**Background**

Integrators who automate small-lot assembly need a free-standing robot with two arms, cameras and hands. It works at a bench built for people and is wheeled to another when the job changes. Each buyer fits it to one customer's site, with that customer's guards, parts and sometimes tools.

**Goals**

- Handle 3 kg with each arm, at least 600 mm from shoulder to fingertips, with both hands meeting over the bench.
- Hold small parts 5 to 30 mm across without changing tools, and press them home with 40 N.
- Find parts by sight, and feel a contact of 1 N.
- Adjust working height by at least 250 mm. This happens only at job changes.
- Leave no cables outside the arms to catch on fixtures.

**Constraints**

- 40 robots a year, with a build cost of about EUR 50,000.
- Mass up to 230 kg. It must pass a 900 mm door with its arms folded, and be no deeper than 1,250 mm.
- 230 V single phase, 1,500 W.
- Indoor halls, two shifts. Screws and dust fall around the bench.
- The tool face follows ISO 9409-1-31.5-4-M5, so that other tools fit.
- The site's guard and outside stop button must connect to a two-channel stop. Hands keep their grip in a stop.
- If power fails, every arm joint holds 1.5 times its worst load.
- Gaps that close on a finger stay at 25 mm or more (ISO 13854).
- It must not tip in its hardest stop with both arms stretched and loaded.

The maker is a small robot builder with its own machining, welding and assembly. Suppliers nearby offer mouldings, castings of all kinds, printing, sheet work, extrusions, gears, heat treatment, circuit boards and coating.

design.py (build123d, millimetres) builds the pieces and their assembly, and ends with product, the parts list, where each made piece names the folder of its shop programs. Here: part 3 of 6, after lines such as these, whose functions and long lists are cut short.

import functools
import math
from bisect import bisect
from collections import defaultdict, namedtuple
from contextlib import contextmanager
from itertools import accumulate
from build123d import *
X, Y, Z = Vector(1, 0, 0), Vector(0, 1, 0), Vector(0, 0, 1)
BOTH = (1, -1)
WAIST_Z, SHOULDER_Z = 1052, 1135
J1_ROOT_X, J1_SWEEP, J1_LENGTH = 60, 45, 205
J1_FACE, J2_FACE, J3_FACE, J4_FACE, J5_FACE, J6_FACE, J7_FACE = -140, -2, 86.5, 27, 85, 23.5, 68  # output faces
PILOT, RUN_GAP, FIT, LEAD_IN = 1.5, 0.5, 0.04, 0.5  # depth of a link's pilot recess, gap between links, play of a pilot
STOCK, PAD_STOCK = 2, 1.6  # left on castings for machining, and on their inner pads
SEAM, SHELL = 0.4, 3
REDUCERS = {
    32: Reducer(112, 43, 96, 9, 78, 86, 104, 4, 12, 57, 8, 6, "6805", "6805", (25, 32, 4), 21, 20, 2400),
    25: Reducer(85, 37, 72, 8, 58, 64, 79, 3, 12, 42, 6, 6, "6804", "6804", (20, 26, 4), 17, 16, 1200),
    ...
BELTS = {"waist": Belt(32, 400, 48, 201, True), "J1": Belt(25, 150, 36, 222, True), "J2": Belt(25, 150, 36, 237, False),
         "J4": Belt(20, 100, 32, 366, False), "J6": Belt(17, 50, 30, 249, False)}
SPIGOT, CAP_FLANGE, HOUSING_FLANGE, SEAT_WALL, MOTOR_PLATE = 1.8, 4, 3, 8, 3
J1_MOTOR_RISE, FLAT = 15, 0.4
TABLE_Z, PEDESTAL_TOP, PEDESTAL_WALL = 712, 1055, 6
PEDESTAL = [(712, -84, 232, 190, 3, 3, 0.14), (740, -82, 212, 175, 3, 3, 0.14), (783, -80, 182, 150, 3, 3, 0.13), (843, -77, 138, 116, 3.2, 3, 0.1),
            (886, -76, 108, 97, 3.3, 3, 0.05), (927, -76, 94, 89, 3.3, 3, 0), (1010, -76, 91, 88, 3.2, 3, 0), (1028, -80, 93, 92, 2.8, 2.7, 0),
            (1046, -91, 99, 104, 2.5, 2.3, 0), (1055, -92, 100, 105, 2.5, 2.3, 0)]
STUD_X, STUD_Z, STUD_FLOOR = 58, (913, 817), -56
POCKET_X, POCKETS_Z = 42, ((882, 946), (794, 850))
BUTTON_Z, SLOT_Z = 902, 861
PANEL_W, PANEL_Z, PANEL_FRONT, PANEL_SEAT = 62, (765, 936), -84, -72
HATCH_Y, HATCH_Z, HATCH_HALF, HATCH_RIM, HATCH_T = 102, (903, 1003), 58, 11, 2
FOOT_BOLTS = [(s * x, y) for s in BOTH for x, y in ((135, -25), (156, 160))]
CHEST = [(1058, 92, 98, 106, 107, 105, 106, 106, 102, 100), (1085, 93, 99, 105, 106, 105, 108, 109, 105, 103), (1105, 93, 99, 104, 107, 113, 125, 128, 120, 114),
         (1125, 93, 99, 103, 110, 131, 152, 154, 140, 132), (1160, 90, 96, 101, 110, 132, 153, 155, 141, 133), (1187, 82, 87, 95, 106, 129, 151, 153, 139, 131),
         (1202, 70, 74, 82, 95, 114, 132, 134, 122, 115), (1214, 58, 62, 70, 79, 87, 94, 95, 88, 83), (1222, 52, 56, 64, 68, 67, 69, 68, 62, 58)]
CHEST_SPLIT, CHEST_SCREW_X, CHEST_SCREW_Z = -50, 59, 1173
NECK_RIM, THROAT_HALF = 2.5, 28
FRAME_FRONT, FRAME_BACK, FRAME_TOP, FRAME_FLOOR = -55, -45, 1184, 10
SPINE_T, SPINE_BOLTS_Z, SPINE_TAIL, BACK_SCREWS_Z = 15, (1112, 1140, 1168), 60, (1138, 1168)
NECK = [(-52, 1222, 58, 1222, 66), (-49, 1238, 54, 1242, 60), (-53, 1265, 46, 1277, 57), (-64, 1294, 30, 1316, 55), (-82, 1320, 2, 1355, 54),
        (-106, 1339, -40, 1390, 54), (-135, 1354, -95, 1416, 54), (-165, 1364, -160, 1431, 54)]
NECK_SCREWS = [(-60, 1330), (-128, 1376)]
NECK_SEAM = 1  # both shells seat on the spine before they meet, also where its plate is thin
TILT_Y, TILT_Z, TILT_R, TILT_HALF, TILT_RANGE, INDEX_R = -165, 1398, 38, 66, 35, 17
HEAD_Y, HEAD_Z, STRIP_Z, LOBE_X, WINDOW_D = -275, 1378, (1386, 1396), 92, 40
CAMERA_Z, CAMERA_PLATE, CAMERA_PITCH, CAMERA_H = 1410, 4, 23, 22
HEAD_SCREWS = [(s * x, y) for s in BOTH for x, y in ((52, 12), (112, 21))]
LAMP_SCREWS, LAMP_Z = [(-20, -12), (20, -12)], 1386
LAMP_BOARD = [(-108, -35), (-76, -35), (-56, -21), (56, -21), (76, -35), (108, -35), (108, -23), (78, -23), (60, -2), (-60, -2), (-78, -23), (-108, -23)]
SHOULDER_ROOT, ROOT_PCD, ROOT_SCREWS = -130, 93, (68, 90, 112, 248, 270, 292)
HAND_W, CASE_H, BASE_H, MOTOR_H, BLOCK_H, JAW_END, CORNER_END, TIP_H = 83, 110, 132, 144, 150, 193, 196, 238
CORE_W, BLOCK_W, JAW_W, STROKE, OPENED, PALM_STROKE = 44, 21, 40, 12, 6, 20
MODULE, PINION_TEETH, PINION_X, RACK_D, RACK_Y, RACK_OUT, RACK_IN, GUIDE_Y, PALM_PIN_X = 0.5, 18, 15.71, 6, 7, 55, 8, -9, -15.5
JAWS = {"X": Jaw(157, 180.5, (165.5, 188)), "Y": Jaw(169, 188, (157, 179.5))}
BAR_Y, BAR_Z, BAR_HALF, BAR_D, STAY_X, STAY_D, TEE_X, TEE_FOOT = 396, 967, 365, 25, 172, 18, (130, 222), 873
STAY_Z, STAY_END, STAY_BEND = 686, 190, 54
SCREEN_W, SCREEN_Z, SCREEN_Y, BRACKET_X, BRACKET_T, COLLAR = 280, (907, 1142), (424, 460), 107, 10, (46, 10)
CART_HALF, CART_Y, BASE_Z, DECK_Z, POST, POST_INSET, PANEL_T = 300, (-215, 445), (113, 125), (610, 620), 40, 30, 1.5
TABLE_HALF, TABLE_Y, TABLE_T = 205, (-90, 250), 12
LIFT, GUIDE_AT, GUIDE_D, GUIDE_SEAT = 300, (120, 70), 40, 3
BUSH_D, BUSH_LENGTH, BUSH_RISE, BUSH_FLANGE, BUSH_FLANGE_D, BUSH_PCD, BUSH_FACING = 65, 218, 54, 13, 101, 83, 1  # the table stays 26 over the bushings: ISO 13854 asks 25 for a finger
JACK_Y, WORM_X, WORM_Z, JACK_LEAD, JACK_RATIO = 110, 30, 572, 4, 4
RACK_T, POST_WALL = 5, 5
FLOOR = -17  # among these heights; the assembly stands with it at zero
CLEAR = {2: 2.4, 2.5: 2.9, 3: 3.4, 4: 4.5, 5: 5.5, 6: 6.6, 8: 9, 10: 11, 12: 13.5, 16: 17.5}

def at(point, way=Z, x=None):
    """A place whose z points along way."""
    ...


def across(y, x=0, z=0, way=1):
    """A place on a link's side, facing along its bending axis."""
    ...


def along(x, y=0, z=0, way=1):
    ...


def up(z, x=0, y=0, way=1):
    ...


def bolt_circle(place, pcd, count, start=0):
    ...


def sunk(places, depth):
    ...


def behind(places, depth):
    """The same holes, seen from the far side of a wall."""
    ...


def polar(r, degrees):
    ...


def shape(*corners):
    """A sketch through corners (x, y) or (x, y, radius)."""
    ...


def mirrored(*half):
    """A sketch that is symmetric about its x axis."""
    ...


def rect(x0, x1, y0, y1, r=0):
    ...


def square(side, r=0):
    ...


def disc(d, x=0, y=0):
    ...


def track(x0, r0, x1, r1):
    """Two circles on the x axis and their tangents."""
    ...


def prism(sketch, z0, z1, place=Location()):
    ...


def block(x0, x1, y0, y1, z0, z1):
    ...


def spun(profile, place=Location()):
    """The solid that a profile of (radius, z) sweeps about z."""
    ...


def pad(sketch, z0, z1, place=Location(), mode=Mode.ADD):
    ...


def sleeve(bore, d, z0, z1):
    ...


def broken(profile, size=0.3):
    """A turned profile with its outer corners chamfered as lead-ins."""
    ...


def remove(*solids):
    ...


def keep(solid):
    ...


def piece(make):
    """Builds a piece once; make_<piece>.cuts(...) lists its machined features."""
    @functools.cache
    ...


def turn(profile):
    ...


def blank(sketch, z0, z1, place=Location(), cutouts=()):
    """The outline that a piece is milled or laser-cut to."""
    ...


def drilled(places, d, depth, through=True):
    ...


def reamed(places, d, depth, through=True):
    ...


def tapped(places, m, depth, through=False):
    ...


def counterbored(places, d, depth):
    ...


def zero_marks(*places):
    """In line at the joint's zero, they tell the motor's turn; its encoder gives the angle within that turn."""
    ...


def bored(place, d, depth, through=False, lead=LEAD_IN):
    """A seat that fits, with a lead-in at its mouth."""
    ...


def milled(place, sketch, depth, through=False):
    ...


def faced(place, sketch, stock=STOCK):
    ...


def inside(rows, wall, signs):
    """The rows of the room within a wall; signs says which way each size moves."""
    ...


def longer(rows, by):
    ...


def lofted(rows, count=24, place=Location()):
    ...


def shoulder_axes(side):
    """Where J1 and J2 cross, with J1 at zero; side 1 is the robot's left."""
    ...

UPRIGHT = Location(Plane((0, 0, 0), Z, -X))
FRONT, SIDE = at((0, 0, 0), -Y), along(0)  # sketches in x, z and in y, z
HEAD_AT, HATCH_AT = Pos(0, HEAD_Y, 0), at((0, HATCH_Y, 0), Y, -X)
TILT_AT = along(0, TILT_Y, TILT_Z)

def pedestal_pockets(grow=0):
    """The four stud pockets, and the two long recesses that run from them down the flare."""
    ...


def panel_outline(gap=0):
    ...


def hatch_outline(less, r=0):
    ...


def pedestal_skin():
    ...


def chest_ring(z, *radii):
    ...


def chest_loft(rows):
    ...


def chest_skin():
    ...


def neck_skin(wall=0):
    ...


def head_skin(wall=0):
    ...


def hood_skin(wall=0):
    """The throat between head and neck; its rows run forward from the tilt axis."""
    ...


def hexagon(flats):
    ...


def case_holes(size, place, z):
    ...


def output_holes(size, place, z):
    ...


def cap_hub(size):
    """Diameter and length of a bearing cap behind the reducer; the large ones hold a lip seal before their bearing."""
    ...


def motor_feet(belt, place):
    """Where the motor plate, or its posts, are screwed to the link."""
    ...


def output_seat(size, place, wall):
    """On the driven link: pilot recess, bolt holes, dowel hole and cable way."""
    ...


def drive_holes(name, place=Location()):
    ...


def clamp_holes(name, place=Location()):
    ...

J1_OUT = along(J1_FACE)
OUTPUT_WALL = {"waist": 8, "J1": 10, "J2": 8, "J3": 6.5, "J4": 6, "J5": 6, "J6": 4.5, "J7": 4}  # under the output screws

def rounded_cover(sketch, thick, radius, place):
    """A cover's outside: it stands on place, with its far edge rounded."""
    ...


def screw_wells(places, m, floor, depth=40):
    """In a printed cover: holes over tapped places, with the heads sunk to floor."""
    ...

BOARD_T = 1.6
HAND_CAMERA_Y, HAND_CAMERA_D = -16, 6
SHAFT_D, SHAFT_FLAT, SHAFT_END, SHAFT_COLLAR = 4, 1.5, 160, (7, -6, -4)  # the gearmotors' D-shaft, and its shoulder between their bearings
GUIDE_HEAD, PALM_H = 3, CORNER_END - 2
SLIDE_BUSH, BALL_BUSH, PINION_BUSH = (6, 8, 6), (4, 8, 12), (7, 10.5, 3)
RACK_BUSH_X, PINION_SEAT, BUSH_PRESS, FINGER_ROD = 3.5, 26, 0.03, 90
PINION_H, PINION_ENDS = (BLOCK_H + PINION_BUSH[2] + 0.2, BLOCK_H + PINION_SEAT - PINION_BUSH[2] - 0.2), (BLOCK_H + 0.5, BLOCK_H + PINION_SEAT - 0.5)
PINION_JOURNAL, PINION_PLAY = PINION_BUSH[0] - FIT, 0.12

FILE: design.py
def pinion_bore():
    """The D-bore takes the torque; its play keeps side loads off the gearmotor."""
    return (disc(SHAFT_D + PINION_PLAY) & rect(-SHAFT_D, SHAFT_FLAT + PINION_PLAY / 2, -SHAFT_D, SHAFT_D)).face()


@piece
def make_pinion():
    pitch = PINION_TEETH * MODULE / 2
    base, (h0, h1) = pitch * math.cos(math.radians(20)), PINION_H

    def involute(r):
        angle = math.acos(min(base / r, 1))
        return math.degrees(math.tan(angle) - angle)

    flank = [(r, 90 / PINION_TEETH - 0.25 + involute(pitch) - involute(r)) for r in (pitch - 1.25 * MODULE, base, pitch, pitch + MODULE / 2, pitch + MODULE)]
    tooth = [(r, -a) for r, a in flank] + flank[::-1]
    with BuildPart() as part:
        pad(shape(*[polar(r, a + k * 360 / PINION_TEETH) for k in range(PINION_TEETH) for r, a in tooth]), h0, h1)
        turn(broken(sleeve(0, PINION_JOURNAL, *PINION_ENDS)))
        pad(pinion_bore(), *PINION_ENDS, mode=Mode.SUBTRACT)
        drilled([up(PINION_ENDS[1])], SHAFT_D + 0.2, PINION_ENDS[1] - SHAFT_END - 1, False)  # room for the broach
    return part.part


@piece
def make_pinion_bush():
    bore, d, long = PINION_BUSH
    with BuildPart() as part:
        turn(broken(sleeve(bore, d + BUSH_PRESS, 0, long), 0.2))
    return part.part


def jaw_screws(axis):
    return [along(BLOCK_W, s * 13, h) for s, h in zip(BOTH, JAWS[axis].rods)]


def jaw_locks(axis):
    """The set screws on a jaw's rack and guide pin, at their tips."""
    return [across(RACK_Y + RACK_D / 2 - 0.02, 4, JAWS[axis].rack), across(GUIDE_Y - JAW_GUIDE[3] / 2, 3.5, JAWS[axis].guide, -1)]

@piece
def make_jaw(axis):
    """A middle block; x = 0 is its inner face."""
    jaw, middle = JAWS[axis], BLOCK_W / 2
    with BuildPart() as part:
        blank(rect(-JAW_W / 2, JAW_W / 2, BLOCK_H + 1, JAW_END, 1), 0, BLOCK_W, SIDE)
        for h in jaw.rods:
            milled(along(BLOCK_W, 0, h), square(7, 2.2), 5)
        tapped(jaw_screws(axis), 5, middle, True)
        drilled([along(BLOCK_W, -s * 13, h) for s, h in zip(BOTH, jaw.rods)], 7, 4, False)
        reamed([along(0, RACK_Y, jaw.rack, -1)], RACK_D - 0.02, RACK_IN, False)
        drilled([along(0, -RACK_Y, jaw.rack, -1)], RACK_D + 0.5, RACK_OUT - CORE_W + 0.5, False)
        reamed([along(0, GUIDE_Y, jaw.guide, -1)], JAW_GUIDE[3] + 0.02, JAW_GUIDE[2] + 0.5, False)
        drilled([along(0, -GUIDE_Y, jaw.guide, -1)], SLIDE_BUSH[1], STROKE + GUIDE_HEAD + 0.5, False)
        reamed([across(JAW_W / 2, middle, h) for h in jaw.rods], 4.01, JAW_W)
        for tip in jaw_locks(axis):
            depth = JAW_W / 2 - abs(tip.position.Y)
            tapped(sunk([tip], -depth), 3, round(depth + 0.5, 1), True)
    return part.part


@piece
def make_guide_pin(d, length, seat, thin):
    """Its head is the stop; the thin end, at z > 0, is held in jaw or palm."""
    with BuildPart() as part:
        turn(broken([(0, -length - GUIDE_HEAD), (d / 2 + 0.8, -length - GUIDE_HEAD), (d / 2 + 0.8, -length), (d / 2 - 0.02, -length), (d / 2 - 0.02, 0), (thin / 2, 0), (thin / 2, seat), (0, seat)], 0.2))
    return part.part


FINGER_SCREW, FINGER_FOOT, BLOCK_SCREW_H = 6.2, 4, 172.5


@piece
def make_finger_block():
    half = BLOCK_W / 2
    with BuildPart() as part:
        blank(rect(-half, half, BLOCK_H + 1, CORNER_END, 1), -half, half, SIDE)
        reamed([along(half, 0, h) for h in JAWS["Y"].rods] + [across(half, 0, h) for h in JAWS["X"].rods], BALL_BUSH[1], BLOCK_W)
        for way in BOTH:
            drilled([face(way * half, s * 5.5, BLOCK_SCREW_H, way) for face in (along, across) for s in BOTH], 2.5, 2, False)
            tapped([face(way * half, 0, BLOCK_SCREW_H, way) for face in (along, across)], 4, 4.5)
        tapped([up(CORNER_END, sx * FINGER_SCREW, sy * FINGER_SCREW) for sx in BOTH for sy in BOTH], 3, 7)
    return part.part


FINGER_HOLES = [up(CORNER_END + FINGER_FOOT, 0, s * round(FINGER_SCREW * math.sqrt(2), 2)) for s in BOTH]
FINGER_REACH = round((CORE_W + BLOCK_W) / math.sqrt(2), 1)
# Four rubber pads, pressed with 21 N each, hold 60 N at a friction of 0.7
PAD_W, PAD_H, PAD_T = 3, 8, 1
PAD_SEAT = FINGER_REACH - PAD_W / 2 - PAD_T - 0.1
# Rows: height, inner edge and back as measured inward from the block's centre, half width.
FINGER = [(CORNER_END + 3, 24, 8, 5), (CORNER_END + 11, 27, 10, 5), (TIP_H - PAD_H, PAD_SEAT, 31, 3), (TIP_H, PAD_SEAT, 39, 1.8)]


@functools.cache
def finger_casting():
    with BuildPart() as part:
        pad(mirrored((-13, 1.5), (-1.5, 13), (1.5, 13), (20, 6), (26, 2)), CORNER_END - 1, CORNER_END + FINGER_FOOT)
        loft([Pos(0, 0, h) * mirrored((back, half * 0.45), (back + half * 0.7, half), (edge - half, half), (edge, PAD_W / 2)) for h, edge, back, half in FINGER], ruled=True)
    return part.part


@piece
def make_finger():
    """It leans along +x, toward the hand's axis."""
    with BuildPart() as part:
        add(finger_casting())
        faced(up(CORNER_END, way=-1), rect(-16, 29, -16, 16), 1.5)
        drilled(behind(FINGER_HOLES, FINGER_FOOT), CLEAR[3], FINGER_FOOT)
    return part.part


@piece
def make_finger_pad():
    with BuildPart() as part:
        blank(rect(-PAD_W / 2, PAD_W / 2, -PAD_H / 2, PAD_H / 2), 0, PAD_T)
    return part.part


PALM_T, PALM_STEM_H = 3, 160
PALM_GUIDE, JAW_GUIDE = (3, PALM_STROKE + 10, PALM_T, 1.96), (SLIDE_BUSH[0], CORE_W + STROKE, 15, 5.48)


@piece
def make_palm_stem():
    with BuildPart() as part:
        turn(broken([(0, PALM_STEM_H), (3.48, PALM_STEM_H), (3.48, PALM_H), (2.98, PALM_H), (2.98, PALM_H + PALM_T), (0, PALM_H + PALM_T)], 0.2))
        drilled([up(PALM_H + PALM_T)], 4.3, PALM_H + PALM_T - PALM_STEM_H - 9, False)
        tapped([up(PALM_STEM_H, way=-1)], 4, 9, True)
    return part.part


@piece
def make_palm():
    quarter = [(5.5, 28, 2), (5.5, 5.5, 2), (28, 5.5, 2)]
    with BuildPart() as part:
        blank(mirrored(*[(-x, *rest) for x, *rest in quarter[::-1]], *quarter), 0, PALM_T, cutouts=[disc(HAND_CAMERA_D + 0.5, 0, HAND_CAMERA_Y)])
        reamed([up(PALM_T)], 6, PALM_T)
        reamed([up(PALM_T, PALM_PIN_X)], 2, PALM_T)
    return part.part


# ================================================================ Pedestal, chest, neck and head

WAIST_CASE, WAIST_OUT = up(WAIST_Z) * Rot(0, 0, 90), up(WAIST_Z)
WAIST_SEAT = WAIST_Z - REDUCERS[32].length - CAP_FLANGE
WAIST_VENTS = bolt_circle(up(WAIST_SEAT), 146, (25, 155, 205, 335))
STUDS = [at((s * STUD_X, STUD_FLOOR, z), -Y) for s in BOTH for z in STUD_Z]
HATCH_SCREWS = [(s * (HATCH_HALF - 7), z) for s in BOTH for z in (HATCH_Z[0] + 7, HATCH_Z[1] - 7)]
PANEL_HOLES = [at((s * 13, PANEL_SEAT, SLOT_Z), -Y) for s in BOTH]


@functools.cache
def pedestal_room():
    with BuildPart() as room:
        add(lofted(longer(inside(PEDESTAL, PEDESTAL_WALL, (1, -1, -1)), STOCK + 3), 34, UPRIGHT))
        for pocket in pedestal_pockets(PEDESTAL_WALL):
            remove(pocket)
        remove(block(-40, 40, -100, PANEL_SEAT + PEDESTAL_WALL, POCKETS_Z[1][0], PANEL_Z[1] + 8))
        pad(panel_outline(PEDESTAL_WALL - STOCK / 2), -PANEL_SEAT - PEDESTAL_WALL, 100, FRONT, Mode.SUBTRACT)  # an even wall round the panel's foot
        pad(hatch_outline(HATCH_RIM, 11), -40, 8, HATCH_AT)
        pad(square(300).cut(disc(45), *[disc(16, p.position.X, p.position.Y) for p in WAIST_VENTS]).face(), WAIST_SEAT - SEAT_WALL, WAIST_SEAT + STOCK, mode=Mode.SUBTRACT)
        for x, y in FOOT_BOLTS:
            pad(track(0, 12, 50, 14), TABLE_Z - 10, TABLE_Z + 27, Pos(x, y) * Rot(0, 0, 0 if x > 0 else 180), Mode.SUBTRACT)
    return room.part


@piece
def make_pedestal():
    r = REDUCERS[32]
    with BuildPart() as part:
        add(pedestal_skin())
        remove(pedestal_room())
        faced(up(TABLE_Z, way=-1), rect(-202, 202, -236, 88))
        tapped([up(TABLE_Z, x, y, -1) for x, y in FOOT_BOLTS], 10, 16)
        faced(up(PEDESTAL_TOP), rect(-108, 108, -95, 103))
        faced(up(WAIST_SEAT), disc(r.d + 4))
        bored(up(WAIST_SEAT), cap_hub(32)[0] + FIT, SEAT_WALL, True)
        tapped(case_holes(32, WAIST_CASE, WAIST_SEAT - WAIST_Z), r.case_m, SEAT_WALL, True)
        tapped(behind(motor_feet(BELTS["waist"], WAIST_CASE), SEAT_WALL + STOCK), 4, SEAT_WALL + STOCK, True)
        milled(at((0, PANEL_FRONT, 0), -Y), panel_outline(SEAM), PANEL_SEAT - PANEL_FRONT)
        milled(at((0, PANEL_SEAT, BUTTON_Z), -Y), disc(38), PEDESTAL_WALL, True)
        tapped(PANEL_HOLES, 3, PEDESTAL_WALL, True)
        drilled(STUDS, 8.5, PEDESTAL_WALL)
        tapped([HATCH_AT * Pos(*p) for p in HATCH_SCREWS], 4, 8)
        zero_marks(across(PEDESTAL[-1][2], 0, PEDESTAL_TOP - 3))  # it meets the seam of the chest's back
    return part.part


@piece
def make_waist_hatch():
    """Over the waist's motor and belt"""
    with BuildPart() as part:
        blank(hatch_outline(1, 4), 0, HATCH_T, cutouts=[disc(CLEAR[4], *p) for p in HATCH_SCREWS])
    return part.part


@piece
def make_button_panel():
    thick = PANEL_SEAT - PANEL_FRONT
    with BuildPart() as part:
        add(rounded_cover(panel_outline(), thick, 5, at((0, PANEL_SEAT, 0), -Y)))
        remove(spun([(0, 0), (19, 0), (19, thick - 4), (11.2, thick - 4), (11.2, thick), (0, thick)], at((0, PANEL_SEAT, BUTTON_Z), -Y)))  # IEC 60947-5-1 hole of 22 mm
        pad(rect(-17, 17, SLOT_Z - 3.3, SLOT_Z + 3.3, 1), 2 - PANEL_SEAT, 100, FRONT, Mode.SUBTRACT)
        drilled(sunk(PANEL_HOLES, -3), CLEAR[3], 3)
    return part.part


@piece
def make_slot_insert():
    with BuildPart() as part:
        pad(rect(-16.8, 16.8, -3.1, 3.1, 1), 0, 8)
        remove(*[block(s * 9.8, s * 17, -4, 4, 3, 8) for s in BOTH])
        drilled([up(3, p.position.X) for p in PANEL_HOLES], CLEAR[3], 3)
    return part.part


@piece
def make_stop_button():
    with BuildPart() as part:
        turn([(0, -16), (11, -16), (11, 0), (15, 0), (15, 5), (12, 5), (12, 10), (20, 10), (20, 18, 3), (9, 21, 30), (0, 21)])
    return part.part


@piece
def make_stop_contacts():
    with BuildPart() as part:
        turn([(11, -4), (15, -4), (15, -44), (0, -44), (0, -16), (11, -16)])
    return part.part


@piece
def make_docking_stud():
    def lobes(z, tip, root):
        return Pos(0, 0, z) * shape(*[(*polar(r, 90 + 120 * k + a), root * 0.3) for k in range(3) for r, a in ((tip, -14), (tip, 14), (root, 60))])

    with BuildPart() as part:
        loft([lobes(0, 10.5, 5.5), lobes(13, 6, 3)])
        pad(disc(8), -PEDESTAL_WALL, 0)
    return part.part


def j1_case(side):
    return shoulder_axes(side) * J1_OUT * Rot(0, 0, 180 + side * J1_MOTOR_RISE)


def on_shoulder_wall(out, back):
    """A point in plan: out along J1 from its root, and back along the wall."""
    c, s = polar(1, J1_SWEEP)
    return J1_ROOT_X + out * c + back * s, back * c - out * s


def both_sides(*half):
    return shape(*half, *[(-c[0], *c[1:]) for c in half[::-1]])


CHEST_HOLES = [at((s * CHEST_SCREW_X, FRAME_FRONT, CHEST_SCREW_Z), -Y) for s in BOTH]
SPINE_HOLES = [at((0, FRAME_FRONT, z), -Y) for z in SPINE_BOLTS_Z]
BACK_HOLES = [at((0, SPINE_TAIL, z), Y) for z in BACK_SCREWS_Z]
FLANK_HOLES = {side: shoulder_axes(side) * across(-73, 20 - J1_LENGTH, -side * 15, -1) for side in BOTH}


@functools.cache
def chest_frame_casting():
    z, front, back = WAIST_Z - PILOT - STOCK, FRAME_FRONT - 2 * STOCK, FRAME_BACK + 2 * STOCK
    outer, inner = on_shoulder_wall(28.2, 77), on_shoulder_wall(12.4, 77)
    with BuildPart() as part:
        extrude(Pos(0, 0, z) * both_sides((67, front), (67, back), (outer[0] - outer[1] + back, back), outer, inner, (inner[0] - inner[1] + back, back)), FRAME_TOP - z, taper=1.1)
        extrude(Pos(0, 0, z) * both_sides((41, -50), (88, -1), (42, 44)), FRAME_FLOOR + 3, taper=3)
        for s in BOTH:  # a buttress under each first drive, and a fillet rib in the corner before it
            for corners, top, draft in ((((-2, 17.5), (20, 17.5), (20, -52), (-2, -52)), SHOULDER_Z - 24, 2), (((5, -25), (20, -25), (20, -52), (5, -66)), FRAME_TOP - 4, 1.1)):
                plan = [on_shoulder_wall(*corner) for corner in corners]
                extrude(Pos(0, 0, z) * shape(*[(s * x, y) for x, y in plan]), top - z, taper=draft)
    return part.part


@piece
def make_chest_frame():
    r = REDUCERS[25]
    seat = -r.length - CAP_FLANGE
    with BuildPart() as part:
        add(chest_frame_casting())
        faced(up(WAIST_Z - PILOT, way=-1), rect(-138, 138, -50, 60))
        milled(up(WAIST_Z - PILOT, way=-1), (rect(-140, 140, -90, 90) - disc(164)).face(), PEDESTAL_TOP + 1 - WAIST_Z + PILOT)
        output_seat(32, WAIST_OUT, FRAME_FLOOR)
        counterbored(output_holes(32, WAIST_OUT, FRAME_FLOOR), 15, FRAME_FLOOR - OUTPUT_WALL["waist"])
        counterbored(sunk(CHEST_HOLES + SPINE_HOLES, -2 * STOCK), 13, 2 * STOCK)
        tapped(CHEST_HOLES, 4, 12, True)
        drilled(SPINE_HOLES, CLEAR[6], 14)
        faced(at((0, FRAME_BACK, 1150), Y), rect(-11, 11, -62, 62, 10.5), 2 * STOCK)
        for side in BOTH:
            case = j1_case(side)
            milled(case * up(seat + 24), disc(r.d + 2), 24)
            bored(case * up(seat), cap_hub(25)[0] + FIT, SEAT_WALL + 3, True)
            tapped(case_holes(25, case, seat), r.case_m, SEAT_WALL + 4)
            corner = [(-24, 130), (-24, 44, 11), (-35, 30), (-48, 16, 11), (-95, 12), (-125, 12), (-125, 130)]
            milled(shoulder_axes(side) * J1_OUT * up(seat + 5), shape(*[(y, side * z, *rest) for y, z, *rest in corner]), 17, True)
            counterbored(sunk([FLANK_HOLES[side]], -3), 13, 3)
            tapped([FLANK_HOLES[side]], 4, 9)
            counterbored(sunk(motor_feet(BELTS["J1"], case), -3), 9, 3)
            tapped(motor_feet(BELTS["J1"], case), 3, SEAT_WALL + 3, True)
    return part.part


def chest_grown(by):
    return chest_loft(longer([(z, *[r + by for r in radii]) for z, *radii in CHEST], 0.2))


@functools.cache
def chest_shell():
    fixings = [*CHEST_HOLES, *BACK_HOLES, *FLANK_HOLES.values()]
    with BuildPart() as room:
        add(chest_loft(longer(inside(CHEST, SHELL, [-1] * 9), 0.5)))
        remove(*[prism(disc(12), 0, 90, p) for p in fixings])
    with BuildPart() as part:
        add(chest_skin())
        add(chest_grown(1.6) & prism(both_sides((72, 1063, 8), (61, 1105, 40), (59, 1146, 8)), 60, 120, FRONT))
        remove(room.part)
        remove(*[prism(disc(103), J1_FACE - 45, SHOULDER_ROOT + 9, shoulder_axes(side) * SIDE) - prism(disc(12), 0, 12, hole) for side, hole in zip(BOTH, CHEST_HOLES)])
        screw_wells(fixings, 4, 4, 90)
        zero_marks(*[shoulder_axes(side) * up(-side * 54, SHOULDER_ROOT - 7, way=-side) for side in BOTH])
    return part.part


@piece
def make_chest_front():
    with BuildPart() as part:
        add(chest_shell())
        keep(block(-200, 200, -200, CHEST_SPLIT - SEAM / 2, 1000, 1300))
        remove(block(-0.4, 0.4, -120, -40, 1147, 1230) - chest_grown(-0.7))
    return part.part


@piece
def make_chest_back(side):
    """Under the neck its rim ends in an upright land, and leaves the throat to the front cover"""
    top, *radii = CHEST[-1]
    with BuildPart() as part:
        add(chest_shell())
        keep(block(side * SEAM / 2, side * 200, CHEST_SPLIT + SEAM / 2, 200, 1000, 1300))
        for opening in (Face(chest_ring(0, *[r - NECK_RIM for r in radii])), rect(-THROAT_HALF, THROAT_HALF, CHEST_SPLIT, 0)):
            pad(opening, top - 10, top + 1, mode=Mode.SUBTRACT)
    return part.part


WASHER_T, ARM_T, STOP_PIN = 2, 12, 8
CHEST_DRIVES_AT = {side: at((side * SPINE_T / 2, 12, 1137), X * side, Z) for side in BOTH}
DETENT_R, DETENT_BALL, DETENT_HOLE, DETENT_LENGTH = 16, 3.5, 2.5, 14
ARM_X = SPINE_T / 2 + WASHER_T
ARM_UNDER = STRIP_Z[1] + 0.5
ARM_HOLES = [up(CAMERA_Z, ARM_X + ARM_T / 2, HEAD_Y + s * 10) for s in BOTH]
HOOD_HOLES = [up(ARM_UNDER, ARM_X + ARM_T / 2, y, -1) for y in (-218, -233)]


@piece
def make_neck_spine():
    """The stop pin meets the two sides of one round hole at the head's two angles."""
    outline = shape((FRAME_BACK, 1100), (FRAME_BACK, 1186), (-38, 1215), (-38, 1290, 80), (-95, 1350, 100), (-150, TILT_Z - 29), (TILT_Y - 30, TILT_Z - 29, 26), (TILT_Y - 30, TILT_Z + 26, 26),
                    (-150, TILT_Z + 26, 50), (-60, 1385, 120), (12, 1300, 100), (12, 1190, 10), (SPINE_TAIL, 1180), (SPINE_TAIL, 1126), (20, 1100))
    chord, middle = 2 * polar(INDEX_R, TILT_RANGE / 2)[1], polar(INDEX_R, TILT_RANGE / 2)[0]
    face = TILT_AT * up(SPINE_T / 2)
    with BuildPart() as part:
        blank(outline, -SPINE_T / 2, SPINE_T / 2, SIDE)
        reamed([face], 10.05, SPINE_T)
        drilled([face * Pos(*polar(middle, 180 - TILT_RANGE / 2))], round(chord + STOP_PIN + 0.1, 1), SPINE_T)
        tapped([along(SPINE_T / 2, y, z) for y, z in NECK_SCREWS], 3, SPINE_T, True)
        tapped(sunk(SPINE_HOLES, FRAME_BACK - FRAME_FRONT), 6, 17)
        tapped(BACK_HOLES, 4, 10)
        tapped([p for place in CHEST_DRIVES_AT.values() for p in drive_holes("Chest drive", place) + clamp_holes("Chest drive", place)], 2, 4)
        drilled(bolt_circle(face, 2 * DETENT_R, (0, -TILT_RANGE)), DETENT_HOLE, 3, False)
    return part.part


@piece
def make_plunger():
    """z = 0 is the middle of its ball, which a spring in the bore presses out."""
    with BuildPart() as part:
        turn([(DETENT_BALL / 2 + 0.03, -0.75), (3, -0.75), (3, DETENT_LENGTH - 0.75), (0, DETENT_LENGTH - 0.75), (0, 2.8), (DETENT_BALL / 2 + 0.03, 2.8)])
        pad(hexagon(3), DETENT_LENGTH - 3, DETENT_LENGTH, mode=Mode.SUBTRACT)
    return part.part


@piece
def make_plunger_ball():
    with BuildPart() as part:
        Sphere(DETENT_BALL / 2)
    return part.part


@piece
def make_head_arm():
    outline = shape((TILT_Y + 22, TILT_Z - 22, 20), (TILT_Y + 22, TILT_Z + 22, 20), (TILT_Y - 14, TILT_Z + 22, 10), (TILT_Y - 32, CAMERA_Z, 10), (HEAD_Y - 17, CAMERA_Z), (HEAD_Y - 17, ARM_UNDER),
                    (TILT_Y - 36, ARM_UNDER, 10), (TILT_Y - 16, TILT_Z - 22, 10))
    face = TILT_AT * up(ARM_X + ARM_T)
    with BuildPart() as part:
        blank(outline, ARM_X, ARM_X + ARM_T, SIDE)
        reamed([face], 10.05, ARM_T)
        reamed([face * Pos(-INDEX_R, 0)], STOP_PIN, ARM_T)
        tapped([face * Pos(DETENT_R, 0)], 6, ARM_T, True)
        tapped(ARM_HOLES, 4, CAMERA_Z - ARM_UNDER, True)
        tapped(HOOD_HOLES, 3, 8)
    return part.part


def neck_holes(side):
    return [along(side * SPINE_T / 2, y, z, side) for y, z in NECK_SCREWS]


@piece
def make_neck_shell(side):
    if side < 0:
        with BuildPart() as part:
            add(make_neck_shell(1))
            mirror(about=Plane.YZ, mode=Mode.REPLACE)
        return part.part
    with BuildPart() as part:
        add(neck_skin())
        remove(neck_skin(SHELL).cut(*[prism(disc(11), 0, 70, p) for p in neck_holes(1)]))
        keep(block(NECK_SEAM / 2, 100, -250, 100, NECK[0][1] + SEAM, 1500))
        pad(shape((0, 0), polar(60, 120), polar(70, 160), polar(60, 203)), 0, ARM_X + ARM_T + 2, TILT_AT, Mode.SUBTRACT)
        screw_wells(neck_holes(1), 3, 4, 70)
    return part.part


@piece
def make_head_hood():
    with BuildPart() as part:
        add(hood_skin())
        remove(hood_skin(2.5).cut(*[prism(disc(11), 0, 40, p) for p in HOOD_HOLES]))
        remove(prism(disc(2 * TILT_R + 2), -70, 70, TILT_AT), block(-70, 70, TILT_Y - 23, TILT_Y + 9, 1300, 1500))
        remove(block(-SEAM, SEAM, TILT_Y - 90, TILT_Y, 1300, 1500) - hood_skin(0.7))
        screw_wells(HOOD_HOLES, 3, 4)
    return part.part


def head_slice(z0, z1):
    return block(-150, 150, HEAD_Y - 60, HEAD_Y + 60, z0, z1)


HEAD_HOLES = [up(CAMERA_Z, x, HEAD_Y + y, -1) for x, y in HEAD_SCREWS]
LAMP_HOLES = [up(LAMP_Z, x, HEAD_Y + y) for x, y in LAMP_SCREWS]
WINDOWS = [up(HEAD_Z, s * LOBE_X, HEAD_Y) * Rot(0, 0, 90 - 20 * s) for s in BOTH]
WINDOW_SEAT, WINDOW_T, WINDOW_HOLES = 1.5, 1, bolt_circle(up(0, way=-1), 50, 3)
CAMERAS_X = [s * LOBE_X + t * CAMERA_PITCH / 2 for s in BOTH for t in BOTH]


@piece
def make_head_shell():
    bosses = sunk(HEAD_HOLES, CAMERA_PLATE)
    with BuildPart() as part:
        add(head_skin())
        remove(head_skin(2.5).cut(*[prism(disc(8), -80, 0, p) for p in bosses]))
        keep(head_slice(STRIP_Z[1], 1500))
        remove(block(-22, ARM_X + ARM_T + 1, HEAD_Y + 15, HEAD_Y + 40, 1390, CAMERA_Z + 1))
        drilled(bosses, 2.3, 11, False)
    return part.part


@piece
def make_light_strip():
    level = Pos(0, HEAD_Y, sum(STRIP_Z) / 2)
    outer, inner = (level.inverse() * (level * square(300) & head_skin(wall)).face() for wall in (0, 4))
    with BuildPart() as part:
        blank(outer, *STRIP_Z, HEAD_AT, [inner])
    return part.part


@piece
def make_head_underside():
    with BuildPart() as part:
        add(head_skin())
        keep(head_slice(HEAD_Z, STRIP_Z[0]))
        remove(head_skin(2.5) & head_slice(HEAD_Z + SHELL, 1400))
        add([prism(disc(10), 0, CAMERA_Z - HEAD_Z - 1, p) for p in HEAD_HOLES] + [prism(disc(7), HEAD_Z + 1 - LAMP_Z, 0, p) for p in LAMP_HOLES])
        screw_wells(HEAD_HOLES, 3, 4)
        counterbored(LAMP_HOLES, 2.3, 7)
        for window in WINDOWS:
            remove(spun([(0, 0), (WINDOW_D / 2 - 1, 0), (WINDOW_D / 2 - 2, WINDOW_SEAT), (WINDOW_D / 2 + 0.2, WINDOW_SEAT), (WINDOW_D / 2 + 0.2, 5), (0, 5)], window))
            counterbored([window * p for p in WINDOW_HOLES], CLEAR[3], SHELL)
    return part.part


@piece
def make_window_ring():
    """It holds the glass on its seat; z = 0 is the head's underside."""
    r = WINDOW_D / 2
    with BuildPart() as part:
        turn([(r - 1.2, WINDOW_SEAT + WINDOW_T), (r - 0.1, WINDOW_SEAT + WINDOW_T), (r - 0.1, SHELL), (r + 3, SHELL), (r + 3, SHELL + 3), (r - 1.2, SHELL + 3)])
        for hole in WINDOW_HOLES:
            pad(disc(6.5), -10, -SHELL, hole)
        counterbored(WINDOW_HOLES, 2.3, 10)
    return part.part


@piece
def make_camera_plate():
    lenses = [disc(15, x) for x in CAMERAS_X] + [disc(CLEAR[3], x, s * 13.5) for x in CAMERAS_X for s in BOTH]
    fixings = [disc(CLEAR[3], *p) for p in HEAD_SCREWS] + [disc(CLEAR[4], p.position.X, p.position.Y - HEAD_Y) for p in ARM_HOLES]
    with BuildPart() as part:
        blank(both_sides((60, -18), (74, -22), (117, -22, 5), (117, 26, 4), (76, 26), (60, 18)), 0, CAMERA_PLATE, cutouts=[*lenses, *fixings, rect(-30, 2, -8, 10, 5)])
    return part.part


@piece
def make_camera():
    with BuildPart() as part:
        pad(rect(-11, 11, -17, 17, 2), 0, CAMERA_H)
        pad(disc(14), -32, 0)
        counterbored([up(0, 0, s * 13.5, -1) for s in BOTH], 3, 6)
    return part.part


@piece
def make_lamp_board():
    with BuildPart() as part:
        blank(shape(*LAMP_BOARD), 0, BOARD_T, cutouts=[disc(3.2, *p) for p in LAMP_SCREWS])
    return part.part


# ================================================================ Handle and screen

TEE_PIN_Z, STAY_TOP, SCREEN_WAY = 925, BAR_Z - 22, up(SCREEN_Z[0], 0, sum(SCREEN_Y) / 2, -1)
BRACKET_HOLES = [at((s * (BRACKET_X + BRACKET_T / 2), SCREEN_Y[0], z), Y) for s in BOTH for z in (922, 975)]
VESA_HOLES = [at((sx * 37.5, SCREEN_Y[0], sum(SCREEN_Z) / 2 + sz * 37.5), -Y) for sx in BOTH for sz in BOTH]  # VESA 75


@piece
def make_handle_bar():
    with BuildPart() as part:
        turn(sleeve(BAR_D - 4, BAR_D, 10 - BAR_HALF, BAR_HALF - 10))
    return part.part


@piece
def make_handle_tee():
    """About the bar's axis, with the stay below."""
    foot = TEE_FOOT - BAR_Z
    with BuildPart() as part:
        add(spun([(0, TEE_X[0] - STAY_X), (23, TEE_X[0] - STAY_X, 2), (23, TEE_X[1] - STAY_X, 2), (0, TEE_X[1] - STAY_X)], SIDE * Rot(0, 0, 90)))
        turn([(0, 0), (20.5, 0), (19, foot, 3), (0, foot)])
        fillet(part.edges().filter_by(GeomType.BSPLINE), 5)
        pad(disc(BAR_D + 0.4), -60, 60, SIDE, Mode.SUBTRACT)
        pad(disc(STAY_D + 0.4), foot, STAY_TOP - BAR_Z, mode=Mode.SUBTRACT)
        drilled([along(25, 0, TEE_PIN_Z - BAR_Z)], 4.3, 50)
    return part.part


@piece
def make_handle_grip():
    long = BAR_HALF - TEE_X[1]
    with BuildPart() as part:
        turn([(BAR_D / 2 + 0.2, 0), (21.5, 0, 1.5), (22, 60, 200), (20, long - 26, 14), (26, long - 14, 6), (26, long, 7), (0, long), (0, long - 10), (BAR_D / 2 + 0.2, long - 10)])
    return part.part


@piece
def make_handle_stay():
    with BuildPart() as part:
        with BuildLine() as path:
            FilletPolyline((0, BAR_Y, STAY_TOP), (0, BAR_Y, STAY_Z), (0, STAY_END, STAY_Z), radius=STAY_BEND)
        with BuildSketch(Plane((0, BAR_Y, STAY_TOP))):
            Circle(STAY_D / 2)
        sweep(path=path.line)
        reamed([along(10, BAR_Y, TEE_PIN_Z)], 3.98, 20)
    return part.part


STAY_BLOCK_Y, STAY_BLOCK_T, TABLE_UNDER = STAY_END + 28, 28, TABLE_Z - TABLE_T
STAY_BLOCK_HOLES = [up(TABLE_UNDER - STAY_BLOCK_T, s * 17, STAY_BLOCK_Y + s * 17, -1) for s in BOTH]
STAY_SCREWS = [along(25, STAY_BLOCK_Y + y, STAY_Z) for y in (-16, 2)]


@piece
def make_stay_block():
    with BuildPart() as part:
        blank(rect(-25, 25, STAY_BLOCK_Y - 26, STAY_BLOCK_Y + 26, 3), TABLE_UNDER - STAY_BLOCK_T, TABLE_UNDER)
        drilled(behind(STAY_BLOCK_HOLES, STAY_BLOCK_T), CLEAR[6], STAY_BLOCK_T)
        drilled([across(STAY_BLOCK_Y + 26, 0, STAY_Z)], STAY_D + 0.1, 52)
        tapped(STAY_SCREWS, 6, 18, True)
    return part.part


@piece
def make_screen_bracket():
    with BuildPart() as part:
        blank(shape((SCREEN_Y[0], 912), (SCREEN_Y[0], BAR_Z + 22), (BAR_Y - 22, BAR_Z + 22, 12), (BAR_Y - 22, BAR_Z - 22, 12), (BAR_Y, 912, 5)), -BRACKET_T / 2, BRACKET_T / 2, SIDE,
              [disc(BAR_D + 0.2, BAR_Y, BAR_Z)])
        tapped([up(BAR_Z + 22, 0, BAR_Y)], 5, 11, True)
        tapped([across(SCREEN_Y[0], 0, p.position.Z) for p in BRACKET_HOLES[:2]], 4, 8.5)
    return part.part


@piece
def make_screen_case():
    (y0, y1), (z0, z1), half = SCREEN_Y, SCREEN_Z, SCREEN_W / 2
    with BuildPart() as part:
        add(rounded_cover(rect(-half, half, z0, z1, 14), y1 - y0, 4, at((0, y1, 0), -Y)))
        pad(rect(SHELL - half, half - SHELL, z0 + SHELL, z1 - SHELL, 11), -y1, -y0 - SHELL, FRONT, Mode.SUBTRACT)
        add([prism(disc(12), -SHELL - 3, -1, p) for p in VESA_HOLES])
        drilled(VESA_HOLES + behind(BRACKET_HOLES, 0), CLEAR[4], SHELL + 3)
        drilled([SCREEN_WAY], 10, SHELL)
    return part.part


@piece
def make_screen():
    (y0, y1), (z0, z1), half = SCREEN_Y, SCREEN_Z, SCREEN_W / 2 - 4
    with BuildPart() as part:
        pad(rect(-half, half, z0 + 4, z1 - 4, 11), 1 - y1, -y0 - SHELL - 3, FRONT)
        counterbored(sunk(VESA_HOLES, SHELL + 3), 4, 8)
    return part.part


# ================================================================ Cart and lift

POSTS = [(s * (CART_HALF - POST_INSET), y) for s in BOTH for y in (CART_Y[0] + POST_INSET, CART_Y[1] - POST_INSET)]
POST_HOLES_Z = (170, 367.5, 565)
CASTORS = [(s * 250, y) for s in BOTH for y in (-162, 392)]
CASTOR_HOLES = [(sx * 30, sy * 30) for sx in BOTH for sy in BOTH]
CASTOR_TRAIL, CASTOR_T, WHEEL_D = 28, 5, 100
# The feet stand on four toes beyond the castors: with both arms stretched out and loaded, 550 N m hold the cart down, against 233 in the hardest stop.
TOE_W, TOE_REACH, FOOT_LENGTH = 60, 47, 145
FEET = [(s * (CART_HALF - TOE_W / 2), y) for s in BOTH for y in (CART_Y[0] - TOE_REACH, CART_Y[1] + TOE_REACH)]
GUIDES = [(s * GUIDE_AT[0], GUIDE_AT[1]) for s in BOTH]
BUSH_SEAT, BUSH_TOP, GUIDE_TOP = DECK_Z[1] - BUSH_FACING, DECK_Z[1] + BUSH_RISE, TABLE_UNDER + GUIDE_SEAT
BUSH_HOLES = [p for x, y in GUIDES for p in bolt_circle(up(BUSH_SEAT, x, y), BUSH_PCD, 4, 45)]
GUIDE_END = BUSH_TOP - BUSH_LENGTH - LIFT
STOP_M = 8
STOP_WASHER, RACK_TOP = (CLEAR[STOP_M], 54, 6), BASE_Z[1] + RACK_T
CLAMP_Z, CLAMP_AT, PILLAR_D = (410, 426), (48, 45), 20
# The lift comes down on two pillars inside the cart, where no finger reaches; a third carries the cable clamp.
PILLARS = {"Stop pillar": GUIDE_END - STOP_WASHER[2] - STOP_M - RACK_TOP, "Clamp pillar": DECK_Z[0] - CLAMP_Z[1]}
JACK_HOLES = [up(DECK_Z[1], sx * 30, JACK_Y + sy * 30) for sx in BOTH for sy in BOTH]
SOCKET_HOLES = bolt_circle(up(TABLE_UNDER, 0, JACK_Y, -1), 46, 2)
RACK_HOLES, RACK_FOOT_T = [(s * 225, y) for s in BOTH for y in (25, 135)], 3.6
CABLE_WAY, CABLE_WAY_D = (0, -10), 60

# The harness rises in a duct that hangs from the table and slides through a wiper in the deck, so that the cabinet's top is shut at every height.
DUCT_Z, DUCT_WALL, DUCT_HEAD, DUCT_SOCKET, WIPER_D = (DECK_Z[0] - LIFT - 10, TABLE_UNDER - 38), 2, 98, 14, CABLE_WAY_D + 6
DUCT_HOLES = bolt_circle(up(TABLE_UNDER, *CABLE_WAY, -1), DUCT_HEAD + 14, 2, 90)
DUCT_EXITS = {"earth": along(DUCT_HEAD / 2, CABLE_WAY[1] - 4, TABLE_UNDER - 26), "screen": across(CABLE_WAY[1] + DUCT_HEAD / 2, 22, TABLE_UNDER - 24)}
# Each cable of the lift's hanging loop: its place in the cable way, and its diameter
LOOP_Y, LOOP = 55, {"waist motor": (-17, 6, 6), "waist encoder": (17, 6, 3), "button": (-24, -4, 4), "earth": (24, -4, 3), "screen": (17, -8, 4),
                    "left trunk": (4, 8, 5.8), "right trunk": (-4, 8, 5.8), "left signal": (4, 0, 3.8), "right signal": (-4, 0, 3.8), "head": (0, 16, 5.6)}
LIFT_PLUG_Z, LIFT_PLUG_HOLES = (TABLE_UNDER - 20, TABLE_Z + 18), bolt_circle(up(TABLE_UNDER, *CABLE_WAY, -1), 76, 2)
CLIP_AT, TABLE_STUD, LOOP_STUD = up(TABLE_UNDER, 35, TABLE_Y[1] - 15, -1), up(TABLE_UNDER, 108, -14, -1) * Rot(0, 0, 180), up(BASE_Z[1], 90, -172)
CART_MIDDLE, PANEL_SPAN = sum(CART_Y) / 2, (BASE_Z[1] + 6, DECK_Z[0] - 6)
REAR_Y = CART_Y[1] - POST_INSET + POST / 2
CRANK_Y = REAR_Y + 10
STOP_BOARD, STOP_BOARD_AT, STOP_BOARD_RISE = (140, 110), (0, 205), 8
STOP_BOARD_HOLES = [(x, y) for x in (-65, 0, 65) for y in (-50, 0, 50)]
BOX, BOX_AT, BOX_WAY, BOX_BUTTONS = (198, 56, 78), (0, 392), 16, {"stop": -72, "reset": -24, "release": 24, "mode": 72}
BOX_HOLES = [up(0, s * (BOX[0] / 2 + 7)) for s in BOTH]

Unit = namedtuple("Unit", "sold_as size places grams")
RACK_UNITS = {
    "Servo amplifier": Unit("servo amplifier 230 V 400 W, 8 A peak, with 24 V control supply, safe torque off and brake output", (50, 170, 170), [(-195, 268)], 1200),
    "Arm supply": Unit("isolated power supply 230 V to 48 V 2000 W with input fuse, braking chopper and two fused outputs", (130, 200, 170), [(160, 268)], 4200),
    "Safety relay": Unit("configurable safety relay 24 V, category 4, with 12 inputs, monitored resets, force-guided delayed contacts and six pulse-tested outputs", (68, 110, 100), [(-124, 268)], 550),
    "Motion computer": Unit("motion controller 24 V 30 W with 4 inputs and 4 outputs", (80, 130, 200), [(175, -68)], 1800),
    "Vision computer": Unit("fanless computer 24 V 60 W with two video inputs", (80, 130, 200), [(-175, -68)], 2200),
    "Power supply": Unit("power supply 230 V to 24 V 480 W with input fuse and four fused outputs", (60, 120, 125), [(-85, -72)], 1200),
    "Encoder battery": Unit("encoder backup cell 3.6 V in its holder, with fuse and blocking diode", (24, 60, 22), [(85, -72)], 45),
    "Mains filter": Unit("mains filter 250 V 16 A with surge protector", (44, 80, 45), [(-58, 325)], 350),
    "Contactor": Unit("safety contactor 230 V 18 A with mirror contact, coil 24 V with varistor", (45, 70, 85), [(0, 325), (58, 325)], 480),
}
# In the rear panel: width, height and depth behind it; x and z; the panel's opening; one of two opposite screws.
Fitting = namedtuple("Fitting", "sold_as size place opening ear grams")
PANEL_UNITS = {
    "Fan": Fitting("fan 120 mm 24 V 4 W with threaded inserts", (120, 120, 25), (-140, 490), None, (52.5, 52.5), 180),
    "Mains inlet": Fitting("IEC 60320 C20 inlet 250 V 16 A", (53, 34, 30), (-55, 290), (33, 25), (21, 0), 30),
    "Breaker": Fitting("two-pole circuit breaker switch 250 V 15 A", (39, 64, 45), (0, 290), (32, 38), (0, 26), 120),
    "User socket": Fitting("JIS C 5432 panel socket", (32, 32, 25), (55, 290), (24,), (12.5, 12.5), 30),
    "Guard socket": Fitting("M12 flange socket, 12 poles", (26, 26, 20), (55, 390), (16,), (9.5, 9.5), 20),
    "Enabling socket": Fitting("M12 flange socket, 4 poles", (26, 26, 20), (0, 390), (16,), (9.5, 9.5), 20),
    "Ethernet socket": Fitting("RJ45 panel socket, D size", (26, 31, 25), (55, 340), (24,), (9.5, 12), 15),
    "Crank bearing": Fitting("flanged plain bearing 20 mm", (44, 44, 14), (WORM_X, WORM_Z), (22,), (17, 17), 60),
}


def rack_feet(size):
    return [(0, s * (size[1] / 2 + 6)) for s in BOTH]


def panel_ears(unit):
    return [(s * unit.ear[0], s * unit.ear[1]) for s in BOTH]


def panel_opening(unit, less=0):
    half = [size / 2 - less for size in unit.opening]
    return rect(-half[0], half[0], -half[1], half[1], 2) if half[1:] else disc(2 * half[0])


@piece
def make_base_plate():
    (z0, z1), (y0, y1), heel, toe = BASE_Z, CART_Y, CART_HALF - TOE_W, TOE_REACH + TOE_W / 2
    with BuildPart() as part:
        blank(both_sides((heel, y0, 15), (heel, y0 - toe, 25), (CART_HALF, y0 - toe, 25), (CART_HALF, y1 + toe, 25), (heel, y1 + toe, 25), (heel, y1, 15)), z0, z1)
        tapped([up(z1, x + u, y + v) for x, y in CASTORS for u, v in CASTOR_HOLES], 8, z1 - z0, True)
        tapped([up(z1, *p) for p in FEET], 16, z1 - z0, True)
        tapped([up(z1, *p) for p in RACK_HOLES], 6, z1 - z0, True)
        tapped([EARTH_STUD, LOOP_STUD], 5, z1 - z0, True)
        drilled([up(z1, *p) for p in GUIDES], CLEAR[6], z1 - z0)
    return part.part


EARTH_STUD, PANEL_STUD, SERRATED_T = up(BASE_Z[1], -55, 408), across(REAR_Y, -110, 220, -1), 0.6


@piece
def make_post():
    """Tapped on its +x and +y faces."""
    with BuildPart() as part:
        pad((square(POST, POST_WALL + 1) - square(POST - 2 * POST_WALL, 1)).face(), BASE_Z[1], DECK_Z[0])
        tapped([face(POST / 2, 0, z) for face in (along, across) for z in POST_HOLES_Z], 5, POST_WALL, True)
    return part.part


@piece
def make_deck():
    """Both bushings' seats are faced and opened out in one set-up, once the frame is welded."""
    z0, z1 = DECK_Z
    ways = [disc(BUSH_D - 4, *p) for p in GUIDES] + [disc(30, 0, JACK_Y), disc(WIPER_D, *CABLE_WAY), disc(BOX_WAY, *BOX_AT)] + [disc(10, *p) for p in POSTS]
    with BuildPart() as part:
        blank(rect(-CART_HALF, CART_HALF, *CART_Y, 10), z0, z1, cutouts=ways)
        for x, y in GUIDES:
            milled(up(z1, x, y), disc(BUSH_FLANGE_D + 3), BUSH_FACING)
            milled(up(BUSH_SEAT, x, y), disc(BUSH_D + 0.2), BUSH_SEAT - z0, True)
        tapped(sunk(BUSH_HOLES, -BUSH_FACING), 8, z1 - z0, True)
        drilled(JACK_HOLES, CLEAR[8], z1 - z0)
        drilled([up(z1, *CLAMP_AT)], CLEAR[6], z1 - z0)
        tapped([up(z1, *BOX_AT) * p for p in BOX_HOLES], 4, z1 - z0, True)
    return part.part


@piece
def make_button_box():
    """On the deck under the handle: stop, the reset for teaching, brake release and the mode's key switch, each in an IEC 60947-5-1 hole of 22 mm."""
    w, deep, high = BOX
    with BuildPart() as part:
        add(rounded_cover(rect(-w / 2, w / 2, -deep / 2, deep / 2, 8), high, 4, Pos()))
        pad(rect(-w / 2 - 14, w / 2 + 14, -10, 10, 4), 0, 4)
        pad(rect(SHELL - w / 2, w / 2 - SHELL, SHELL - deep / 2, deep / 2 - SHELL, 5), 0, high - 4, mode=Mode.SUBTRACT)
        counterbored([up(high, x) for x in BOX_BUTTONS.values()], 22.4, 4)
        drilled(sunk(BOX_HOLES, -4), CLEAR[4], 4)
    return part.part


@piece
def make_push_button():
    with BuildPart() as part:
        turn([(0, -16), (11, -16), (11, 0), (15, 0), (15, 10, 1), (12, 10), (12, 8), (0, 8)])
    return part.part


@piece
def make_key_switch():
    with BuildPart() as part:
        turn([(0, -16), (11, -16), (11, 0), (15, 0), (15, 10, 1), (9, 10), (9, 18, 1), (0, 18)])
        pad(rect(-4, 4, -1, 1), 8, 18, mode=Mode.SUBTRACT)
    return part.part


def post_pitch(which):
    return (CART_Y[1] - CART_Y[0]) / 2 - POST_INSET if which == "side" else CART_HALF - POST_INSET


def cart_panel_holes(which):
    return [Pos(s * post_pitch(which), z) for s in BOTH for z in POST_HOLES_Z]


@piece
def make_cart_panel(which):
    """Its sketch is seen from outside, with y as the height."""
    pitch = post_pitch(which)
    cutouts = [hole * disc(CLEAR[5]) for hole in cart_panel_holes(which)]
    if which == "side":
        cutouts += [Pos(0, 190 + 14 * k) * track(-120, 2.5, 120, 2.5) for k in range(8)]
    if which == "rear":
        cutouts.append(disc(CLEAR[5], -PANEL_STUD.position.X, PANEL_STUD.position.Z))
        for name, unit in PANEL_UNITS.items():
            x, z = unit.place
            cutouts += [disc(CLEAR[3], u - x, v + z) for u, v in panel_ears(unit)]
            if name == "Fan":
                cutouts += [Pos(-x, z + 10 * k) * track(-44, 3, 44, 3) for k in range(-4, 5)]
            else:
                cutouts.append(Pos(-x, z) * panel_opening(unit))
    with BuildPart() as part:
        blank(rect(-pitch - 16, pitch + 16, *PANEL_SPAN, 4), 0, PANEL_T, cutouts=cutouts)
    return part.part


@piece
def make_panel_unit(name):
    unit = PANEL_UNITS[name]
    w, h, deep = unit.size
    with BuildPart() as part:
        pad(rect(-w / 2, w / 2, -h / 2, h / 2, 3), -deep, 0)
        if name == "Fan":
            remove(*[Rot(0, 0, 90 * k) * (spun(sleeve(44, w - 6, -deep, 0)) & block(2, w, 2, w, -deep, 0)) for k in range(4)])
        elif name == "Crank bearing":
            pad(disc(20.08), -deep, 0, mode=Mode.SUBTRACT)
        else:
            pad(panel_opening(unit, 0.4), 0, 4)
            pad(panel_opening(unit, 2), -8, 4, mode=Mode.SUBTRACT)
        counterbored([up(0, *p) for p in panel_ears(unit)], 3, 9)
    return part.part


@piece
def make_rack_unit(name):
    w, deep, h = size = RACK_UNITS[name].size
    with BuildPart() as part:
        pad(rect(-w / 2, w / 2, -deep / 2, deep / 2, 3), 0, h)
        pad(rect(-15, 15, -deep / 2 - 12, deep / 2 + 12, 3), 0, RACK_FOOT_T)
        drilled([up(RACK_FOOT_T, *p) for p in rack_feet(size)], CLEAR[4], RACK_FOOT_T)
    return part.part


@piece
def make_rack_plate():
    top = BASE_Z[1] + RACK_T
    with BuildPart() as part:
        blank(rect(-238, 238, -152, 390, 8), BASE_Z[1], top, cutouts=[disc(CLEAR[6], *p) for p in RACK_HOLES + GUIDES])
        tapped([up(top, x + u, y + v) for unit in RACK_UNITS.values() for x, y in unit.places for u, v in rack_feet(unit.size)], 4, RACK_T, True)
        tapped([up(top, STOP_BOARD_AT[0] + u, STOP_BOARD_AT[1] + v) for u, v in STOP_BOARD_HOLES], 3, RACK_T, True)
    return part.part


@piece
def make_stop_board():
    w, deep = STOP_BOARD
    with BuildPart() as part:
        blank(rect(-w / 2, w / 2, -deep / 2, deep / 2), 0, BOARD_T, cutouts=[disc(3.2, *p) for p in STOP_BOARD_HOLES])
    return part.part


@piece
def make_castor_plate():
    z = BASE_Z[0]
    with BuildPart() as part:
        pad(square(80, 8), z - CASTOR_T, z)
        turn([(0, z - CASTOR_T), (28, z - CASTOR_T), (28, z - 14), (8, z - 14), (8, z - 18.2), (12, z - 18.2), (12, z - 21), (0, z - 21)])
        drilled([up(z, *p) for p in CASTOR_HOLES], CLEAR[8], CASTOR_T)
    return part.part


@piece
def make_castor_fork():
    top, axle = BASE_Z[0] - 14.05, FLOOR + WHEEL_D / 2
    with BuildPart() as part:
        pad(shape((-26, top), (28, top), (CASTOR_TRAIL + 12, axle - 12, 10), (CASTOR_TRAIL - 12, axle - 12, 10)), -20, 20, SIDE)
        remove(block(-16, 16, -40, 60, 0, top - 4))
        pad(disc(16.1), top - 4, top, mode=Mode.SUBTRACT)
        pad(disc(10, CASTOR_TRAIL, axle), -16, 16, SIDE)
    return part.part


@piece
def make_castor_wheel():
    with BuildPart() as part:
        turn([(5.04, -15.8), (12, -15.8), (12, -14), (WHEEL_D / 2, -14, 4), (WHEEL_D / 2, 14, 4), (12, 14), (12, 15.8), (5.04, 15.8)])
    return part.part


@piece
def make_foot():
    with BuildPart() as part:
        turn([(0, 0), (28, 0), (28, 8), (10, 20), (8, 20), (8, FOOT_LENGTH), (0, FOOT_LENGTH)])
        pad(hexagon(22), 20, 32)
    return part.part


@piece
def make_linear_bushing():
    """Two ball cages at the ends of one long sleeve; z = 0 is under its flange."""
    top, r, holes = BUSH_TOP - BUSH_SEAT, BUSH_D / 2, bolt_circle(up(BUSH_FLANGE), BUSH_PCD, 4, 45)
    with BuildPart() as part:
        turn(broken([(GUIDE_D / 2, top), (r, top), (r, BUSH_FLANGE), (BUSH_FLANGE_D / 2, BUSH_FLANGE), (BUSH_FLANGE_D / 2, 0), (r, 0), (r, top - BUSH_LENGTH), (GUIDE_D / 2, top - BUSH_LENGTH)], LEAD_IN))
        drilled(holes, CLEAR[8], BUSH_FLANGE)
        counterbored(holes, 14, 8.2)
    return part.part


@piece
def make_guide_shaft():
    with BuildPart() as part:
        turn(sleeve(0, GUIDE_D - 0.03, GUIDE_END, GUIDE_TOP))
        tapped([up(GUIDE_TOP)], 16, 30)
        tapped([up(GUIDE_END, way=-1)], STOP_M, 13)
    return part.part


@piece
def make_lift_table():
    ways = [disc(CABLE_WAY_D, *CABLE_WAY)] + [disc(CLEAR[16], *p) for p in GUIDES]
    with BuildPart() as part:
        blank(rect(-TABLE_HALF, TABLE_HALF, *TABLE_Y, 20), TABLE_UNDER, TABLE_Z, cutouts=ways)
        for x, y in GUIDES:
            bored(up(TABLE_UNDER, x, y, -1), GUIDE_D, GUIDE_SEAT)
        drilled([up(TABLE_Z, *p) for p in FOOT_BOLTS], CLEAR[10], TABLE_T)
        tapped(behind(SOCKET_HOLES, TABLE_T) + [side * p for side in STAY_SIDES for p in behind(STAY_BLOCK_HOLES, STAY_BLOCK_T + TABLE_T)], 6, TABLE_T, True)
        tapped(behind([*LIFT_PLUG_HOLES, *DUCT_HOLES, CLIP_AT], TABLE_T), 4, TABLE_T, True)
        tapped(behind([TABLE_STUD], TABLE_T), 5, TABLE_T, True)
    return part.part


@piece
def make_pillar(name):
    with BuildPart() as part:
        turn(sleeve(0, PILLAR_D, 0, PILLARS[name]))
        if name == "Clamp pillar":
            tapped([up(0, way=-1), up(PILLARS[name])], 6, 12)
        else:
            tapped([up(0, way=-1)], 6, PILLARS[name], True)
    return part.part


@piece
def make_cable_clamp():
    z0, z1 = CLAMP_Z
    with BuildPart() as part:
        pad(rect(-32, CLAMP_AT[0] + 11, 30, 71, 4).cut(disc(CLEAR[6], *CLAMP_AT), *[disc(d, x, LOOP_Y - y) for x, y, d in LOOP.values()]).face(), z0, z1)
    return part.part


@piece
def make_lift_connector():
    """Socket and keyed plug, mated. It comes out downward and parts, to let a new waist belt over the harness."""
    with BuildPart() as part:
        pad(disc(CABLE_WAY_D - 1, *CABLE_WAY), *LIFT_PLUG_Z)
        pad(disc(88, *CABLE_WAY), TABLE_UNDER - 4, TABLE_UNDER)
        drilled(sunk(LIFT_PLUG_HOLES, -4), CLEAR[4], 4)
    return part.part


@piece
def make_cable_duct():
    with BuildPart() as part:
        turn(sleeve(CABLE_WAY_D - 2 * DUCT_WALL, CABLE_WAY_D, *DUCT_Z))
    return part.part


@piece
def make_duct_head():
    """A cup round the lift's connector, with a socket for the duct."""
    top, middle = DUCT_Z[1], Pos(*CABLE_WAY)
    with BuildPart() as part:
        pad(square(DUCT_HEAD, 10), top, TABLE_UNDER, middle)
        pad(rect(-12, 12, -DUCT_HEAD / 2 - 14, DUCT_HEAD / 2 + 14, 5), TABLE_UNDER - 4, TABLE_UNDER, middle)
        pad(disc(CABLE_WAY_D + 2 * SHELL), top - DUCT_SOCKET, top, middle)
        pad(square(DUCT_HEAD - 2 * SHELL, 7), top + SHELL, TABLE_UNDER, middle, Mode.SUBTRACT)
        pad(disc(CABLE_WAY_D + 0.4), top - DUCT_SOCKET, top, middle, Mode.SUBTRACT)
        pad(disc(CABLE_WAY_D - 2 * DUCT_WALL), top, top + SHELL, middle, Mode.SUBTRACT)
        drilled(sunk(DUCT_HOLES, -4), CLEAR[4], 4)
        drilled(DUCT_EXITS.values(), 10, SHELL)
    return part.part


@piece
def make_duct_wiper():
    tube, r, wall = CABLE_WAY_D / 2, WIPER_D / 2, DECK_Z[1] - DECK_Z[0]
    with BuildPart() as part:
        turn([(tube, 2), (tube + 1, 2), (r + 3, 1), (r + 3, 0), (r, 0), (r, -wall), (r + 1, -wall), (r + 1, -wall - 0.9), (tube + 1, -wall - 0.9), (tube + 1, 0)])
    return part.part


@piece
def make_cable_clip():
    with BuildPart() as part:
        pad(rect(-5, 10, -5, 5), 0, 2)
        pad((disc(8, 10, 4.5) - disc(4, 10, 4.5)).face(), -5, 5, FRONT)
        drilled([up(2)], CLEAR[4], 2)
    return part.part


SPINDLE_BOLT = 17
STAY_SIDES = [Pos(STAY_X, 0, 0), Pos(-STAY_X, 2 * STAY_BLOCK_Y, 0) * Rot(0, 0, 180)]
